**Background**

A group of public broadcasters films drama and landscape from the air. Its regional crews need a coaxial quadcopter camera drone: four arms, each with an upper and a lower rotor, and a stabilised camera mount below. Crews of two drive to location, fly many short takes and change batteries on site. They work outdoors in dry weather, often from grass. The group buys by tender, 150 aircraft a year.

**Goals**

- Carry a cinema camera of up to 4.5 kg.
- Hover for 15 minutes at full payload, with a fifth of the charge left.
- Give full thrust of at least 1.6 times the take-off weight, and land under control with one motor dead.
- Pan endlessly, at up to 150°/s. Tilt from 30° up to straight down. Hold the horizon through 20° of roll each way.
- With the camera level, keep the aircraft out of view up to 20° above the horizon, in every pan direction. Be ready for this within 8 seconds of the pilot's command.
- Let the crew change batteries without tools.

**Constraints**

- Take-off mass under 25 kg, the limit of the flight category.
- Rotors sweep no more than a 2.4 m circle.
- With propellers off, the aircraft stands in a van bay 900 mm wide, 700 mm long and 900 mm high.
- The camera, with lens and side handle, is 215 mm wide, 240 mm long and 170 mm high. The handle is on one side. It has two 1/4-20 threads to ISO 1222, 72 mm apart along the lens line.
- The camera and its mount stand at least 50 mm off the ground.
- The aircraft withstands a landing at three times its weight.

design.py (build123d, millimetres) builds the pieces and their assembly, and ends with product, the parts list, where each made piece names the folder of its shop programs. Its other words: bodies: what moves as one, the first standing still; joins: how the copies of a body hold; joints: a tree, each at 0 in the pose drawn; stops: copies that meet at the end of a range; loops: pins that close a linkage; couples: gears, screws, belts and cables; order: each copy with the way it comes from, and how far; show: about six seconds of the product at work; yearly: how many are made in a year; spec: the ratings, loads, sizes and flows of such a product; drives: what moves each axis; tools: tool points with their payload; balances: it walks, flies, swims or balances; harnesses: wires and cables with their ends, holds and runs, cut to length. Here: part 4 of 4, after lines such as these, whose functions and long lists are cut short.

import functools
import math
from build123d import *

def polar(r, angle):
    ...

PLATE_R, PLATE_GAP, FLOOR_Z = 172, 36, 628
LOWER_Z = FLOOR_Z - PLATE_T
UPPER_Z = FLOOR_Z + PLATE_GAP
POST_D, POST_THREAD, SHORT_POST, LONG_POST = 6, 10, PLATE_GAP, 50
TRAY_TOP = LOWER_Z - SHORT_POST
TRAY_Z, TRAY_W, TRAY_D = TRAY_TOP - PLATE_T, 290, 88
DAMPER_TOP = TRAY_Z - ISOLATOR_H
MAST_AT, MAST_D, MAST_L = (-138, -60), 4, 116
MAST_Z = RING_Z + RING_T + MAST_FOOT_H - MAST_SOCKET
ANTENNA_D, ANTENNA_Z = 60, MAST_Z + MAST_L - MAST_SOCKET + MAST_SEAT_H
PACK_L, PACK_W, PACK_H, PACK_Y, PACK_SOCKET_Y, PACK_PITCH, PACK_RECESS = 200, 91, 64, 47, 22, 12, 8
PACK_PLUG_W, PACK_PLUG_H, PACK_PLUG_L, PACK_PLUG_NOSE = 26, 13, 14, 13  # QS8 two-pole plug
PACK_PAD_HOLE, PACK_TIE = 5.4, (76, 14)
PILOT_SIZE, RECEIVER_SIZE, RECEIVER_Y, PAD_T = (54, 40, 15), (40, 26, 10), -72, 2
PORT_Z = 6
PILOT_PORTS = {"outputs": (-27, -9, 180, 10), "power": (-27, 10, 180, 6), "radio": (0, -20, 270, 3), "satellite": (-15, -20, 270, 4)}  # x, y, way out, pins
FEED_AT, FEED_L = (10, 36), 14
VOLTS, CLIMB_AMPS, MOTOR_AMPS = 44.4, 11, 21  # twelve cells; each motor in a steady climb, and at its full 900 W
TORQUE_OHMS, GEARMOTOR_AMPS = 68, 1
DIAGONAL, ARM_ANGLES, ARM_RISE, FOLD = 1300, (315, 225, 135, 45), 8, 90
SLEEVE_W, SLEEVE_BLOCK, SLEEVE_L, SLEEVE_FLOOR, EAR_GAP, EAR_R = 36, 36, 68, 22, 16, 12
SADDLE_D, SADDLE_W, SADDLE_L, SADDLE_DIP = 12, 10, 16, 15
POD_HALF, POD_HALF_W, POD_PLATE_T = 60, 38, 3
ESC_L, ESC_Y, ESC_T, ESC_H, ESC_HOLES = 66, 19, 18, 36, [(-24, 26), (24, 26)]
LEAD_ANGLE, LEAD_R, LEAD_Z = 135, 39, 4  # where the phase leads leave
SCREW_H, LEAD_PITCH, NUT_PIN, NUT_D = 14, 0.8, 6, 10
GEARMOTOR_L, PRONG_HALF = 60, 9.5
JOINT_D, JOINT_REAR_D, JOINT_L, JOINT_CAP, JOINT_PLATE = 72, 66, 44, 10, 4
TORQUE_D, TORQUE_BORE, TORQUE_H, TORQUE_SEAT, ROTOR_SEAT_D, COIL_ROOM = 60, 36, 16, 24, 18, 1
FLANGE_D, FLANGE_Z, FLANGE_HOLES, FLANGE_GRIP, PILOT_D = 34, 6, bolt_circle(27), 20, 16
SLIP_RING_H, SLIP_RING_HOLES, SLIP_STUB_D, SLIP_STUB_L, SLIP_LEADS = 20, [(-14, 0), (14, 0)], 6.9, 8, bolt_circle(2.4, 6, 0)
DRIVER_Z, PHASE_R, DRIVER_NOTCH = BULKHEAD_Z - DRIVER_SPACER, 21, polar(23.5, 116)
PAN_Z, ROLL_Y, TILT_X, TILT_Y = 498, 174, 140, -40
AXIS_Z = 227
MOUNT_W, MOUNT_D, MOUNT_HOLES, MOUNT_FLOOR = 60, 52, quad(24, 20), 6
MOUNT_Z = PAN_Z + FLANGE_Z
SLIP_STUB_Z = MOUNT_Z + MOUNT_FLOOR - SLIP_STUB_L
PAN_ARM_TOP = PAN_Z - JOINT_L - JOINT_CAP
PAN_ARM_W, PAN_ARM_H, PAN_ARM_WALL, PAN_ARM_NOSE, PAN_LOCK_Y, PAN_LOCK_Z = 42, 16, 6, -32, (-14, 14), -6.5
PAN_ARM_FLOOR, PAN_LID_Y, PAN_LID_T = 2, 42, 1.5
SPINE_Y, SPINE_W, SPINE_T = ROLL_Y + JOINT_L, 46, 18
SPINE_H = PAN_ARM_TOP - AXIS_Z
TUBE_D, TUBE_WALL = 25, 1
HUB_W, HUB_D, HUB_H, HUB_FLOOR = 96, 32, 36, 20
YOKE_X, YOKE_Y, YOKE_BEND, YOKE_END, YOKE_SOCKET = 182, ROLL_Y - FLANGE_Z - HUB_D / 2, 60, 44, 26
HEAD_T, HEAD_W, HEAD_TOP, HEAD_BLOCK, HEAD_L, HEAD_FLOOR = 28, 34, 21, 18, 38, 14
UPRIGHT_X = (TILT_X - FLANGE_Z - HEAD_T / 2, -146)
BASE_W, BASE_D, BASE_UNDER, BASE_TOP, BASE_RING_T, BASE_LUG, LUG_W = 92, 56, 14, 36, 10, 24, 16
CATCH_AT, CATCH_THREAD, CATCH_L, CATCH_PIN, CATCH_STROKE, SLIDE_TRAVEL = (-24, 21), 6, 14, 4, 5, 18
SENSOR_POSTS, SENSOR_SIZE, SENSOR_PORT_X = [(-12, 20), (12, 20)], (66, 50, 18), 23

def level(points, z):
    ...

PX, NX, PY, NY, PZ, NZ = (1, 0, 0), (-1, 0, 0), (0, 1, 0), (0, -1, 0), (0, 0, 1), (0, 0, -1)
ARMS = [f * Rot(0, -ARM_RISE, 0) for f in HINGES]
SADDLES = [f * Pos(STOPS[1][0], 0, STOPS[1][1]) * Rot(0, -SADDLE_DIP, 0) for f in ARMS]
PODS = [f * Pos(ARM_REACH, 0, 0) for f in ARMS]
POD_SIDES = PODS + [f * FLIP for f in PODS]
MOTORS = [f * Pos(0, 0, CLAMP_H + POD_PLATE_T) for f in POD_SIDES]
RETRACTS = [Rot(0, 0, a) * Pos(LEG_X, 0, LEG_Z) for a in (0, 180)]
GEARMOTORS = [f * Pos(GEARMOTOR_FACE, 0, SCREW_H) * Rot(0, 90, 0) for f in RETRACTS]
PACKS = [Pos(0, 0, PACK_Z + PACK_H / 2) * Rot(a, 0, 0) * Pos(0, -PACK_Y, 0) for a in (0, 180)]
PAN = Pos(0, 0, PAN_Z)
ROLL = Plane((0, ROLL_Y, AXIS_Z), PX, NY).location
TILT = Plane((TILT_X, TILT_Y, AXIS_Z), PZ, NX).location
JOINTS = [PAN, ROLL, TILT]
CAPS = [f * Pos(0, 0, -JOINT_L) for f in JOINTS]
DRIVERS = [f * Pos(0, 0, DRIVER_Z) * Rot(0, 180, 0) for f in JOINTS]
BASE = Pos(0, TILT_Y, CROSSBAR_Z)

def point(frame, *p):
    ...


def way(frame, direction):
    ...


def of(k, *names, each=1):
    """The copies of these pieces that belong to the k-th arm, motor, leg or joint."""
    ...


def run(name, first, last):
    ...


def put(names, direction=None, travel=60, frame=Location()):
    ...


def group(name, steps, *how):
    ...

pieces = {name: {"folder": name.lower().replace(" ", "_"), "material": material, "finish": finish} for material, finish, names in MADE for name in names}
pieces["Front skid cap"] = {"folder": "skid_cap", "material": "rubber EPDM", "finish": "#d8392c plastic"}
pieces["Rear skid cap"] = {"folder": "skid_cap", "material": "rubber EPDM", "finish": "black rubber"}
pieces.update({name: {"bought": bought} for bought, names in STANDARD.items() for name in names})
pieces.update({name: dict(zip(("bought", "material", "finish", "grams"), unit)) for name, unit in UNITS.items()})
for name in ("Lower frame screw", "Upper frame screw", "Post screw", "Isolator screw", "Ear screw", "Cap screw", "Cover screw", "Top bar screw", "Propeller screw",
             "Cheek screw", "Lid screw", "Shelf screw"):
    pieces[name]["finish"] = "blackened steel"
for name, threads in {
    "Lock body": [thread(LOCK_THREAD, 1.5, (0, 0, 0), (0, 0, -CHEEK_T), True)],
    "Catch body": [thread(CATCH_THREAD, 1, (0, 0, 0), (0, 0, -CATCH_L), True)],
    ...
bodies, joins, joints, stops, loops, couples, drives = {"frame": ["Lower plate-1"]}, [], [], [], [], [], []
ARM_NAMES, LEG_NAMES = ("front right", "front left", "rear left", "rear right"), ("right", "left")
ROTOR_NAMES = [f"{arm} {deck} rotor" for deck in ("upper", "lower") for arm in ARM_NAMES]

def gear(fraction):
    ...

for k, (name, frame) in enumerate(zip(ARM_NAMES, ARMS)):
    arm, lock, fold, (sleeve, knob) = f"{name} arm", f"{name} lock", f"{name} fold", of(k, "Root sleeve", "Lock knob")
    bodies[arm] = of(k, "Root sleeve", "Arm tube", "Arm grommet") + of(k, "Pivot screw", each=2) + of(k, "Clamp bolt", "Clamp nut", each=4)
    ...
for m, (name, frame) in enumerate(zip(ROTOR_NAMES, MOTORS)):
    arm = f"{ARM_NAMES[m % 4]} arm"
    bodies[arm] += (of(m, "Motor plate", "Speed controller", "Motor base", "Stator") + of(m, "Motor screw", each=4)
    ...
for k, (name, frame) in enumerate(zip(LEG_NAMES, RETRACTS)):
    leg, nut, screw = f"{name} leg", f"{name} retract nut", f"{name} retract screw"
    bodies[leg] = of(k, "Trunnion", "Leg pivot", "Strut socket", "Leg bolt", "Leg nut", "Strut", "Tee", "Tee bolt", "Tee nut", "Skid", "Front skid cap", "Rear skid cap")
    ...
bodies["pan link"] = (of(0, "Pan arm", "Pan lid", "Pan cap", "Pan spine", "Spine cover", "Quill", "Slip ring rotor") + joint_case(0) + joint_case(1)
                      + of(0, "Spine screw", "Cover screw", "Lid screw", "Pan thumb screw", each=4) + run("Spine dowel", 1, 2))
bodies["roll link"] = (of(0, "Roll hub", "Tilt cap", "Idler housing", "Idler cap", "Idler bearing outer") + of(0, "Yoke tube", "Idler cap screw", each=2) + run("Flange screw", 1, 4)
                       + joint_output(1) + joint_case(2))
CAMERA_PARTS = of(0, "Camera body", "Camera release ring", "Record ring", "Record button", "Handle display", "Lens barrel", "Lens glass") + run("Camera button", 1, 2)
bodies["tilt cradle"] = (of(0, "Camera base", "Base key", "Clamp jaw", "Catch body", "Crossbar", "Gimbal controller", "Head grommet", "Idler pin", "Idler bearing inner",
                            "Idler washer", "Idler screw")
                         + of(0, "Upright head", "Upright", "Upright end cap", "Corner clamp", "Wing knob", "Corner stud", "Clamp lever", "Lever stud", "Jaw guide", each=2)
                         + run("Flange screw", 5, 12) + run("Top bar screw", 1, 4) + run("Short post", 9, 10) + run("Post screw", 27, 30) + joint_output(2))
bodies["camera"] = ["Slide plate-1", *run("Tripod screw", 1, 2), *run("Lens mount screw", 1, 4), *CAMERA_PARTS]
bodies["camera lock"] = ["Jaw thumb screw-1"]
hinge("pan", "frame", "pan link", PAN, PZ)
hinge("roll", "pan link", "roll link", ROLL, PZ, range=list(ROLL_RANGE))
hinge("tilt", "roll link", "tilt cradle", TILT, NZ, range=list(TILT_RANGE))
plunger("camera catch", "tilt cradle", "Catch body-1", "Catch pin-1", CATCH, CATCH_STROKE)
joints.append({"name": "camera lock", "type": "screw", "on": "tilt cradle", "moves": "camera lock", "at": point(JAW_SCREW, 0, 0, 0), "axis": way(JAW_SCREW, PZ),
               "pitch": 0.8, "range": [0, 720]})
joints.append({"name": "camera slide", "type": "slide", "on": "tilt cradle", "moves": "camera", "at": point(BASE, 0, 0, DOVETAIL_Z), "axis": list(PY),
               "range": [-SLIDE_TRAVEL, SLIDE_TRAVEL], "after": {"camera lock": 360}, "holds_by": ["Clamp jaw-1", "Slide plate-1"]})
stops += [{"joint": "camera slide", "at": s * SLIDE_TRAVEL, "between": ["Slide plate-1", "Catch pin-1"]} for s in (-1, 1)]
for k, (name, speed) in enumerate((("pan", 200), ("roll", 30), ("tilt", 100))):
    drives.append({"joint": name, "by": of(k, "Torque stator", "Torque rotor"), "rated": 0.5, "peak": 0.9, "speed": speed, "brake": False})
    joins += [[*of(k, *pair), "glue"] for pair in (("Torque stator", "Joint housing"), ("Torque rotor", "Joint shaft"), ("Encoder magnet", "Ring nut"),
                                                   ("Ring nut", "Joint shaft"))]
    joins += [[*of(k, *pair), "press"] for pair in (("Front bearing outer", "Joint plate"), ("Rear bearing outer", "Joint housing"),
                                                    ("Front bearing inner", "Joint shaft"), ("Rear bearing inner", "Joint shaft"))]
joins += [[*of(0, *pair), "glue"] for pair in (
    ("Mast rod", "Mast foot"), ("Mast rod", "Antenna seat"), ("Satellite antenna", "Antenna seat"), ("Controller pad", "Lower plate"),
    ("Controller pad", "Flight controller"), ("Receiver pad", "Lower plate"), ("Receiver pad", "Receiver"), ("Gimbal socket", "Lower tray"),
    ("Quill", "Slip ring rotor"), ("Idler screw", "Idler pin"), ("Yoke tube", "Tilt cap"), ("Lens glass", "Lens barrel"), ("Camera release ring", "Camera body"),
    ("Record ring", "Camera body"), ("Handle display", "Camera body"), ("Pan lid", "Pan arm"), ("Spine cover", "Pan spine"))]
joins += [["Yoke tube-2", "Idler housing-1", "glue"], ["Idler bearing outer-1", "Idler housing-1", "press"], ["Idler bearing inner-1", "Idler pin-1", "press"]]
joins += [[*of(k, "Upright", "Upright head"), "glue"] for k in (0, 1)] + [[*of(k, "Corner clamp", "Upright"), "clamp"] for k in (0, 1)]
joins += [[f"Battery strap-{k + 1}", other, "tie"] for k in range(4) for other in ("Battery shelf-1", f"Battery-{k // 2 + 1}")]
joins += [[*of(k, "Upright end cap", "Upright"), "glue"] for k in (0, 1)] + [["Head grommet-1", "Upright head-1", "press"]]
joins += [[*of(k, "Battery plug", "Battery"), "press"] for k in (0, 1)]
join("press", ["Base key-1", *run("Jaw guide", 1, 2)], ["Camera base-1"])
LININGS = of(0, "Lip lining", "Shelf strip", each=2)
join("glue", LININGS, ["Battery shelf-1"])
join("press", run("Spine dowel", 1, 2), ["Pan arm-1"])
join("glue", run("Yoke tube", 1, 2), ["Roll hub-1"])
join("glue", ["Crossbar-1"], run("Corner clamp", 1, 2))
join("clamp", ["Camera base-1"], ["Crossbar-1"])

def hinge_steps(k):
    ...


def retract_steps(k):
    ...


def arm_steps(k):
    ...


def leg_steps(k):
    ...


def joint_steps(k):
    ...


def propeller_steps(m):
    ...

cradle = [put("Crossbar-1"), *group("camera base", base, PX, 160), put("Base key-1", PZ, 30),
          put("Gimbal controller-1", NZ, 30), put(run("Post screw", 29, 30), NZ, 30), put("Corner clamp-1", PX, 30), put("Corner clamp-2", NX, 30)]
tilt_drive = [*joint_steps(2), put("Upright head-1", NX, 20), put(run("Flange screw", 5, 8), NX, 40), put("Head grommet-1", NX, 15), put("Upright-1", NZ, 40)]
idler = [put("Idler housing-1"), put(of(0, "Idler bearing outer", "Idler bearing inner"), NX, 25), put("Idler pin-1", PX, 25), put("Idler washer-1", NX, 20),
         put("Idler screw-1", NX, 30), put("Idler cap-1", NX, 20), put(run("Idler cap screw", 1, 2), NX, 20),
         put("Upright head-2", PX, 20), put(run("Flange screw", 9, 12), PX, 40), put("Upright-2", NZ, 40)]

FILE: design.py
# The quill is bonded on the slip ring's rotor with epoxy, up to its shoulder and running true, and is turned until its flats drop into the driver.
pan_drive = [*joint_steps(0), put("Gimbal mount-1", PZ, 20), put(run("Pan flange screw", 1, 4), PZ, 50),
             *group("slip ring", [put(of(0, "Slip ring case", "Slip ring rotor")), put("Quill-1", NZ, 15)], PZ, 90), put(run("Slip ring screw", 1, 2), PZ, 45),
             put("Damper plate-1", PZ, 20), put(run("Mount screw", 1, 4), PZ, 20)]
roll_drive = [*joint_steps(1), put("Roll hub-1", NY, 20), put(run("Flange screw", 1, 4), NY, 45), put("Yoke tube-1", PX, 40), put("Yoke tube-2", NX, 40),
              put("Tilt cap-1", NY, 40)]
gimbal = [*pan_drive, put("Pan cap-1", NZ, 40), put(run("Cap screw", 1, 4), NZ, 35), put("Pan arm-1", NZ, 30),
          put(run("Pan thumb screw", 1, 2), NX, 30), put(run("Pan thumb screw", 3, 4), PX, 30), put(run("Spine dowel", 1, 2), PY, 15),
          put("Pan spine-1", PY, 20), put(run("Spine screw", 1, 4), PY, 30), *group("roll drive", roll_drive, NY, 30), put(run("Cap screw", 5, 8), PY, 35),
          *group("tilt drive", tilt_drive, NX, 60), put(run("Cap screw", 9, 12), PX, 35), *group("idler", idler, NY, 40), put(run("Top bar screw", 1, 4), NY, 15),
          *group("cradle", cradle, NZ, 70), put(run("Upright end cap", 1, 2), NZ, 20),
          *[put(of(k, *unit), NY, 40) for unit in (("Wing knob", "Corner stud"), ("Clamp lever", "Lever stud")) for k in (0, 1)],
          put("Spine cover-1", NY, 22), put(run("Cover screw", 1, 2), NX, 15), put(run("Cover screw", 3, 4), PX, 15), put("Pan lid-1", PZ, 15), put(run("Lid screw", 1, 4), PZ, 15)]
tray = [put("Lower tray-1"), put(run("Isolator", 1, 8) + run("Long post", 13, 14) + ["Gimbal socket-1"], NZ, 20),
        put(run("Isolator screw", 1, 8) + run("Post screw", 25, 26), PZ, 20), put(run("Board screw", 1, 4), NZ), put(run("Board spacer", 1, 4), PZ, 20),
        put("Power board-1", PZ, 20), put(run("Board nut", 1, 4), PZ, 20)]
ring = [put("Ring plate-1"), put(run("Long post", 1, 12), PZ, 20), put(run("Post screw", 9, 20), NZ, 20), put("Reinforcing ring-1", PZ),
        put("Mast foot-1", PZ), put("Mast screw-1", NZ, 20), put("Mast rod-1", PZ), put("Antenna seat-1", PZ, 20), put("Satellite antenna-1", PZ, 20)]
packs = [put(run("Battery", 1, 2), PZ, 180), {"put": run("Battery strap", 1, 4), "in_place": "wound"}, put(run("Battery plug", 1, 2), PX, 25),
         {"put": ["Top deck-1"], "path": [[0, 0, 5], [0, -280, 0]]}, put(run("Deck thumb screw", 1, 4), PZ, 20)]
camera = [put(CAMERA_PARTS), put(run("Lens mount screw", 1, 4), NY, 20), put("Slide plate-1", NZ, 20), put(run("Tripod screw", 1, 2), NZ, 30)]
order = [put("Lower plate-1"), *[s for k in range(4) for s in hinge_steps(k)], *retract_steps(0), *retract_steps(1), put(run("Lower frame screw", 1, 24), NZ, 50),
         put(run("Short post", 1, 4), PZ), put(run("Post screw", 1, 4), NZ, 20), put(run("Short post", 5, 8), NZ, 40), put(run("Post screw", 21, 24), PZ),
         put(run("Shelf post", 1, 4), PZ), put(run("Shelf screw", 1, 4), NZ, 20),
         put(run("Board screw", 5, 8), NZ), put(run("Board spacer", 5, 8) + ["Controller pad-1", "Receiver pad-1"], PZ),
         put(["Gear board-1", "Flight controller-1", "Receiver-1"], PZ), put(run("Board nut", 5, 8), PZ),
         *group("tray", tray, NZ), put(run("Post screw", 5, 8), NZ), put("Battery shelf-1", PZ), put(run("Shelf screw", 5, 8), PZ), put(LININGS, PZ),
         *group("ring", ring, PZ), put(run("Upper frame screw", 1, 24) + run("Ring screw", 1, 4), PZ, 70),
         *[s for k in range(4) for s in arm_steps(k)], *leg_steps(0), *leg_steps(1),
         *group("gimbal", gimbal, NZ, 30), put(run("Isolator screw", 9, 16) + run("Tether washer", 1, 2), NZ, 20), put(run("Tether screw", 1, 2), NZ, 15),
         put("Gimbal plug-1", NY, 100), {"group": "camera", "steps": camera}, {**put("@camera", NY, 200), "aside": {"Catch pin-1": [0, 0, -CATCH_STROKE]}},
         *packs, *[s for m in range(8) for s in propeller_steps(m)]]

# ---------------------------------------------------------------- wiring
# VBAT, 44.4 V, 55 A in hover, 88 A in a steady climb and 170 A for seconds: two packs in series on the distribution board; a 30 A fuse, an XT60 and
# AWG14 to each speed controller, which bear a motor's full 21 A without end; three phases from there to the motor.
# +44V, VBAT behind a 2 A fuse, 0.7 A at rated torque and 2 A with all three axes at their peak: XT60 and two slip ring ways a pole to the pan, roll and
# tilt drivers, each with its encoder and three phases to its torque motor, and on to the gimbal controller. CAN runs in the same chain, with a
# terminator on the distribution board and one in the gimbal controller.
# +15V, 2 A at most, from a 3 A converter with a fuse on each side: gear board, with a bridge limited to 1 A and an encoder input for each gearmotor.
# +5V, 0.7 A, from a converter behind a 1 A fuse: flight controller, which feeds the receiver and, on its second CAN port, the satellite antenna,
# and sends the throttle and gear pulses.
harnesses = []
WORLD = Location()
CHAIN = {"+44V": "red", "CANH": "yellow", "CANL": "green", "GND": "black"}
CHAIN_IN = ["+44V", *CHAIN, "GND"]  # a driver's inlet has two contacts a pole
AXIS_AMPS, SENSOR_AMPS = round(VOLTS / TORQUE_OHMS, 2), 0.04
PORT_LEVEL = FLOOR_Z + PAD_T + PORT_Z


def socket(board, number, **more):
    return {"board": board, "ref": f"J{number}", **more}


def end(on, by, frame, at, out, row, **more):
    return {"on": on, "by": by, "at": point(frame, *at), "out": way(frame, out), "row": way(frame, row), **more}


def pilot_port(name):
    x, y, angle, pins = PILOT_PORTS[name]
    return end("Flight controller-1", f"JST GH {pins}", Pos(x, y, PORT_LEVEL) * Rot(0, 0, angle), (0, 0, 0), PX, PY)


def tie(on, frame, at, direction):
    return {"tie": on, "at": point(frame, *at), "along": way(frame, direction)}


def tape(on, frame, at, direction):
    return {"by": "tape", "on": on, "at": point(frame, *at), "along": way(frame, direction)}


def led(frame, *points):
    return [point(frame, *p) for p in points]


def pin_to_pin(colours, size, amps):
    """colours: by net, in the order of the pins; only supply nets carry the current."""
    return [[net, f"a.{k}", f"b.{k}", f"{size} {colour}", amps if net[0] == "+" or net == "GND" else 0.01] for k, (net, colour) in enumerate(colours, 1)]


def chain_amps(axes):
    """What the gimbal controller and so many axes draw at their peak."""
    return round(axes * AXIS_AMPS + SENSOR_AMPS, 2)


def chain_link(axes):
    """From one driver's outlet to the four middle contacts of the next one's inlet."""
    return [[net, a, f"b.{k}", *wire] for k, (net, a, _, *wire) in enumerate(pin_to_pin(CHAIN.items(), "AWG26 silicone", chain_amps(axes)), 2)]


def harness(name, after, ends, holds, runs, **conductors):
    harnesses.append({"name": name, "after": after, "ends": ends, "holds": holds, "runs": runs, **conductors})


# Each arm's leads loop into the open end of its tube and cross the fold between the sleeve's ears; their XT60 plugs are soldered on after threading.
for k, (name, angle) in enumerate(zip(ARM_NAMES, ARM_ANGLES)):
    sx, sy = (math.copysign(1, v) for v in polar(1, angle))
    ends = {"throttle": socket("Power board-1", 11 + k, keyed="reaches its own corner only")}
    holds = {"tip": {"at": point(PODS[k], POD_HALF + 4, 0, 0), "along": way(PODS[k], PX)},
             "root": tie(f"Lead saddle-{k + 1}", SADDLES[k], (5 - SADDLE_L, 0, SADDLE_D / 2 + 5), PX),
             "fork": {"at": [sx * 83, sy * 72, LOWER_Z - 2], "along": [sx * 0.2, sy * 0.5, 1]}}
    runs = [{"via": ["tip", 592, *led(ARMS[k], (SLEEVE_L, 0, 0), (0, 0, 3)), "root", 38, "fork"], "cover": "braid"}, {"via": ["fork", 75, [sx * 52, sy * 58, LOWER_Z - 9], "throttle"], "cover": "sleeve"}]
    wires = []
    for deck, m, length, pin in (("upper", k, 38, 1), ("lower", k + 4, 44, 3)):
        ends[deck] = end(f"Speed controller-{m + 1}", "lead", MOTORS[m], (ESC_L / 2, ESC_Y + 10, -POD_PLATE_T - ESC_H / 2), PX, PZ, pitch=4)
        ends[f"{deck} feed"] = socket("Power board-1", 3 + m, keyed="numbered sleeve", fitted_in_place=True)
        runs += [{"via": [deck, 76, point(POD_SIDES[m], POD_HALF + 18, 15, 0), "tip"], "cover": "sleeve"}, ["fork", length, f"{deck} feed"]]
        wires += [["GND", f"{deck} feed.1", f"{deck}.1", "AWG14 silicone black", MOTOR_AMPS], [f"VM{m + 1}", f"{deck} feed.2", f"{deck}.2", "AWG14 silicone red", MOTOR_AMPS],
                  [f"PWM{m + 1}", f"throttle.{pin}", f"{deck}.3", "AWG26 silicone white", 0.01], ["GND", f"throttle.{pin + 1}", f"{deck}.4", "AWG26 silicone black", 0.01]]
    harness(f"{name} arm".capitalize(), f"Lock knob-{k + 1}", ends, holds, runs, wires=wires)

for m, (name, frame) in enumerate(zip(ROTOR_NAMES, MOTORS)):
    harness(f"{name} phases".capitalize(), f"Motor screw-{4 * m + 4}",
            {"a": end(f"Speed controller-{m + 1}", "solder", frame, (-ESC_L / 2, ESC_Y + 10, -POD_PLATE_T - ESC_H / 2), NX, PZ, pitch=3.5),
             "b": end(f"Stator-{m + 1}", "lead", frame * Rot(0, 0, LEAD_ANGLE), (LEAD_R, 0, LEAD_Z), PX, PY, pitch=3)}, {},
            [["a", 65, point(frame, -48, 44, -9), "b"]], wires=[[net, f"a.{k}", f"b.{k}", "AWG16 silicone black", MOTOR_AMPS] for k, net in enumerate("UVW", 1)])

# Each pack takes one keyed two-pole plug, and either plug may go in either pack; pulling one cuts all power.
# A 300 A fuse in each pack guards the leads against a short, and braid guards them where they pass the plates' edges
for k, (s, nets) in enumerate(((-1, ("MID", "VBAT")), (1, ("GND", "MID"))), 1):
    harness(f"Battery {k}", f"Battery plug-{k}",
            {"a": socket("Power board-1", k, out=PX, after="Board nut-4"),
             "b": end(f"Battery-{k}", "bullet", PACKS[k - 1], (PACK_L / 2 - PACK_RECESS + PACK_PLUG_L, PACK_SOCKET_Y, 0), PX, PY, drawn=f"Battery plug-{k}",
                      pitch=PACK_PITCH, amps=110, mm2=16, keyed="either pack may take either plug")},
            {"tray": {**tie("Lower tray-1", WORLD, (PACK_TIE[0], s * PACK_TIE[1], TRAY_TOP + 7.3), PX), "after": "Board nut-4"}},
            [["a", 40, "tray"], {"via": ["tray", 134, [124, s * 22, UPPER_Z - 20], "b"], "cover": "braid"}],
            wires=[[net, f"a.{pin}", f"b.{pin}", f"AWG6 silicone {colour}", 8 * CLIMB_AMPS] for pin, net, colour in zip((1, 2), nets, ("black", "red"))])

harness("Outputs", "Post screw-8", {"a": pilot_port("outputs"), "b": socket("Power board-1", 15)}, {}, [["a", 45, "b"]],
        wires=pin_to_pin([*[(f"PWM{m + 1}", "white") for m in range(8)], ("GEAR", "orange"), ("GND", "black")], "AWG28 silicone", 0.05))
harness("Controller supply", "Post screw-8", {"a": pilot_port("power"), "b": socket("Power board-1", 16)}, {}, [{"via": ["a", 45, "b"], "cover": "twisted"}],
        wires=pin_to_pin([("+5V", "red"), ("VSENSE", "blue"), ("CANH", "yellow"), ("CANL", "green"), ("GND", "black"), ("GND", "black")], "AWG26 silicone", 0.7))
harness("Radio", "Board nut-8",
        {"a": pilot_port("radio"), "b": end("Receiver-1", "JST GH 3", WORLD, (0, RECEIVER_Y + RECEIVER_SIZE[1] / 2, PORT_LEVEL), PY, PX)}, {}, [["a", 35, "b"]],
        wires=pin_to_pin([("+5V", "red"), ("SBUS", "white"), ("GND", "black")], "AWG26 silicone", 0.1))
# The aerials are sleeved, and arch over the plate's edges.
for name, x, angle, lengths in (("Left aerial", -12, -29, [97, 109]), ("Right aerial", 12, -1, [84, 114])):
    rim = Rot(0, 0, angle)
    harness(name, "Post screw-8",
            {"a": end("Receiver-1", "lead", WORLD, (x, RECEIVER_Y - RECEIVER_SIZE[1] / 2, PORT_LEVEL), NY, PX),
             "b": {"by": "open", "at": point(rim, -10, -PLATE_R - 14, LOWER_Z - 75), "out": PZ}},
            {"rim": tape("Lower plate-1", rim, (0, 12 - PLATE_R, FLOOR_Z + 1), NY)},
            [{"via": ["a", lengths[0], point(rim, 0, 40 - PLATE_R, FLOOR_Z + 12), "rim", lengths[1], point(rim, 0, -PLATE_R - 5, FLOOR_Z + 6), "b"],
              "cover": "white sleeve"}],
            cables=[{"kind": "white coax RG178", "d": 1.8, "from": "a", "to": "b"}])
harness("Satellite antenna", "Ring screw-4",
        {"a": end("Satellite antenna-1", "lead", Pos(*MAST_AT), (-20, 0, ANTENNA_Z), NZ, PY), "b": pilot_port("satellite")},
        {"mast": tie("Mast rod-1", Pos(*MAST_AT), (0, MAST_D / 2 + 1.6, MAST_Z + 45), NZ), "floor": tape("Lower plate-1", WORLD, (-79, -29, FLOOR_Z + 1.6), PX)},
        [["a", 85, "mast"], {"via": ["mast", 128, [-123, -32, UPPER_Z], "floor"], "cover": "grey sleeve", "dressed": True},
         ["floor", 90, [-50, -29, PORT_LEVEL], [-30, -46, PORT_LEVEL], "b"]],
        cables=[{"kind": "4x0.08 grey cable", "d": 3, "from": "a", "to": "b",
                 "cores": [[net, str(k), str(k), colour, 0.06] for k, (net, colour) in enumerate(zip(("+5V", "CAN2H", "CAN2L", "GND"), CHAIN.values()), 1)]}])

harness("Gear supply", "Post screw-8", {"a": socket("Power board-1", 19), "b": socket("Gear board-1", 1)}, {}, [["a", 75, [-10, 114, LOWER_Z], "b"]],
        wires=pin_to_pin([("+15V", "red"), ("GEAR", "orange"), ("GND", "black")], "AWG22 silicone", 2 * GEARMOTOR_AMPS))
for k, (name, frame) in enumerate(zip(LEG_NAMES, RETRACTS)):
    side = name[0].upper()
    harness(f"{name} gearmotor".capitalize(), "Board nut-8",
            {"a": socket("Gear board-1", 2 + k, keyed="reaches its own side only"), "b": end(f"Gearmotor-{k + 1}", "lead", GEARMOTORS[k], (0, 0, -GEARMOTOR_L), NZ, PY, pitch=1.5)},
            {"floor": tape("Lower plate-1", WORLD, ((1 - 2 * k) * 79, 24, FLOOR_Z + 1.7), NY)},
            [{"via": ["a", 80, "floor", 52, point(frame, -128, 0, SCREW_H), "b"], "cover": "sleeve"}],
            wires=[[net, f"a.{pin}", f"b.{pin}", f"AWG26 silicone {colour}", GEARMOTOR_AMPS if pin < 3 else 0.01]
                   for pin, (net, colour) in enumerate(((side + "A", "red"), (side + "B", "white"), ("+3V3", "blue"), (side + "HALL", "yellow"), ("GND", "black")), 1)])

FEED = Pos(*FEED_AT, TRAY_Z - 4.1)
harness("Gimbal feed", "Board nut-4",
        {"a": socket("Power board-1", 18), "b": end("Gimbal socket-1", "solder", FEED, (0, FEED_L / 2, 0), PY, PX, pitch=7.2)}, {}, [["a", 85, "b"]],
        wires=pin_to_pin([("GND", "black"), ("+44V", "red")], "AWG20 silicone", chain_amps(3)))
harness("Slip ring", "Gimbal plug-1",
        {"ring": end("Slip ring case-1", "lead", WORLD, (0, 0, MOUNT_Z + MOUNT_FLOOR + SLIP_RING_H), PZ, PX, pitch=1.4),
         "feed": end("Gimbal socket-1", "XT60", FEED, (0, -1.5 * FEED_L, 0), NY, PX, drawn="Gimbal plug-1"), "can": socket("Power board-1", 17)},
        {"fork": {"at": [0, 0, DAMPER_TOP + 8], "along": PZ}},
        [["ring", 26, "fork", 40, "feed"], {"via": ["fork", 125, [0, -40, TRAY_Z - 4], [0, -90, TRAY_Z], "can"], "cover": "twisted"}],
        wires=[[net, f"ring.{k}", to, f"AWG26 silicone {CHAIN[net]}", chain_amps(3) / 2 if "feed" in to else 0.01]
               for k, (net, to) in enumerate(zip(CHAIN_IN, ("feed.2", "feed.2", "can.1", "can.2", "feed.1", "feed.1")), 1)])

# The chain crosses roll and tilt along their axes, inside the hollow shafts, with the CAN pair twisted under its braid
DRIVER_STEPS = [f"Driver screw-{3 * k + 3}" for k in range(3)]
CAP_ROOM_Z, ARM_LEAD_Z = -JOINT_L - 4, PAN_ARM_TOP - PAN_ARM_H + PAN_ARM_FLOOR + 1.5


def chain_socket(k, number, **more):
    return socket(f"Driver board-{k + 1}", number, **more)


for k, (name, frame) in enumerate(zip(("Pan", "Roll", "Tilt"), JOINTS)):
    harness(f"{name} phases", DRIVER_STEPS[k],
            {"a": socket(f"Driver board-{k + 1}", 3, out=way(frame, NZ)), "b": end(f"Torque stator-{k + 1}", "lead", frame, (0, PHASE_R, -TORQUE_SEAT), NZ, NX, pitch=2)}, {},
            [["a", 35, point(DRIVERS[k], *DRIVER_NOTCH, 0), "b"]], wires=[[net, f"a.{pin}", f"b.{pin}", "AWG28 silicone black", AXIS_AMPS] for pin, net in enumerate("UVW", 1)])
harness("Quill", "Slip ring screw-2",
        {"a": end("Slip ring rotor-1", "lead", WORLD, (0, 0, SLIP_STUB_Z), NZ, PX, pins={str(k): list(p) for k, p in enumerate(level(SLIP_LEADS, SLIP_STUB_Z), 1)}),
         "b": chain_socket(0, 1, fitted_in_place=True)}, {},
        [["a", 80, *led(PAN, (0, 0, -JOINT_L - 2), (7, 10, CAP_ROOM_Z)), "b"]], wires=pin_to_pin([(net, CHAIN[net]) for net in CHAIN_IN], "AWG26 silicone", chain_amps(3) / 2))
harness("Pan to roll", "Spine screw-4", {"a": chain_socket(0, 2, after=DRIVER_STEPS[0]), "b": chain_socket(1, 1)},
        {"arm": tape("Pan arm-1", WORLD, (0, 60, ARM_LEAD_Z), PY), "elbow": tape("Pan arm-1", WORLD, (0, SPINE_Y - 25, ARM_LEAD_Z), PY),
         "spine": tape("Pan spine-1", CAPS[1], (9.5, SPINE_H - 50, 3.5 - SPINE_T), NY),
         "foot": tape("Pan spine-1", CAPS[1], (0, 70, 3.5 - SPINE_T), NY)},
        [{"via": ["a", 80, *led(CAPS[0], (-8, 6, -2), (0, 14, -JOINT_CAP), (3, 14, -20)), "arm", 136, "elbow", 75, point(CAPS[1], 0, SPINE_H - 11, -3), "spine", 100, "foot", 95, "b"], "cover": "braid"}],
        wires=chain_link(2))
harness("Roll to tilt", "Tilt cap-1",
        {"a": chain_socket(1, 2, fitted_in_place=True),
         "b": chain_socket(2, 1, fitted_in_place=True)},
        {},
        [{"via": ["a", 445, *led(ROLL, (-3, 0, CAP_ROOM_Z), (0, 0, -25), (0, 0, 5)), [HUB_FLOOR, YOKE_Y, AXIS_Z], [YOKE_X - 18, YOKE_Y - 18, AXIS_Z],
                  *led(CAPS[2], (0, YOKE_END + 10, -4.5), (0, 30, -4.5)), "b"], "cover": "braid"}], wires=chain_link(1))
BEHIND = TUBE_D / 2 + 2
harness("Tilt to controller", "@cradle",
        {"a": chain_socket(2, 2, after=DRIVER_STEPS[2], fitted_in_place=True),
         "b": end("Gimbal controller-1", "JST PH 4", BASE, (SENSOR_PORT_X, SENSOR_SIZE[1] / 2, BASE_UNDER - SHORT_POST - SENSOR_SIZE[2] + PORT_Z), PY, PX)},
        {"upright": tie("Upright-1", BASE, (UPRIGHT_X[0], BEHIND, 65), NZ), "bar": tie("Crossbar-1", BASE, (70, BEHIND, 0), NX)},
        [{"via": ["a", 160, *led(TILT, (-3, 0, CAP_ROOM_Z), (0, 0, -25), (0, 0, HEAD_T), (-14, 6, FLANGE_Z + HEAD_T + 5)), "upright", 105, "bar", 70, "b"],
          "cover": "braid"}], wires=pin_to_pin(CHAIN.items(), "AWG26 silicone", chain_amps(0)))


def flying(turns, **moves):
    return {**{name: 360 * turns for name in ROTOR_NAMES}, **moves}


product = {
    "name": "Coaxial quadcopter camera drone",
    "yearly": 150,
    "pieces": pieces, "bodies": bodies, "joins": joins, "joints": joints, "stops": stops, "loops": loops, "couples": couples, "drives": drives,
    "order": order, "harnesses": harnesses,
    "balances": True,
    "tools": [{"on": "Camera body-1", "at": [0, TILT_Y, AXIS_Z], "payload_kg": 4.5}],
    "show": [{"move": flying(2), "seconds": 1},
             {"move": flying(12, **gear(1)), "seconds": 5},
             {"move": flying(15, pan=70, tilt=60, roll=12), "seconds": 1.5},
             {"move": flying(18, pan=-70, tilt=-25, roll=-12), "seconds": 1.5},
             {"move": flying(28, pan=0, tilt=0, roll=0, **gear(0)), "seconds": 5}],
    "spec": {"grams": 19200, "volts": 44.4, "watts": 2300, "mates": [["Camera body-1", "1/4-20"]]},
}
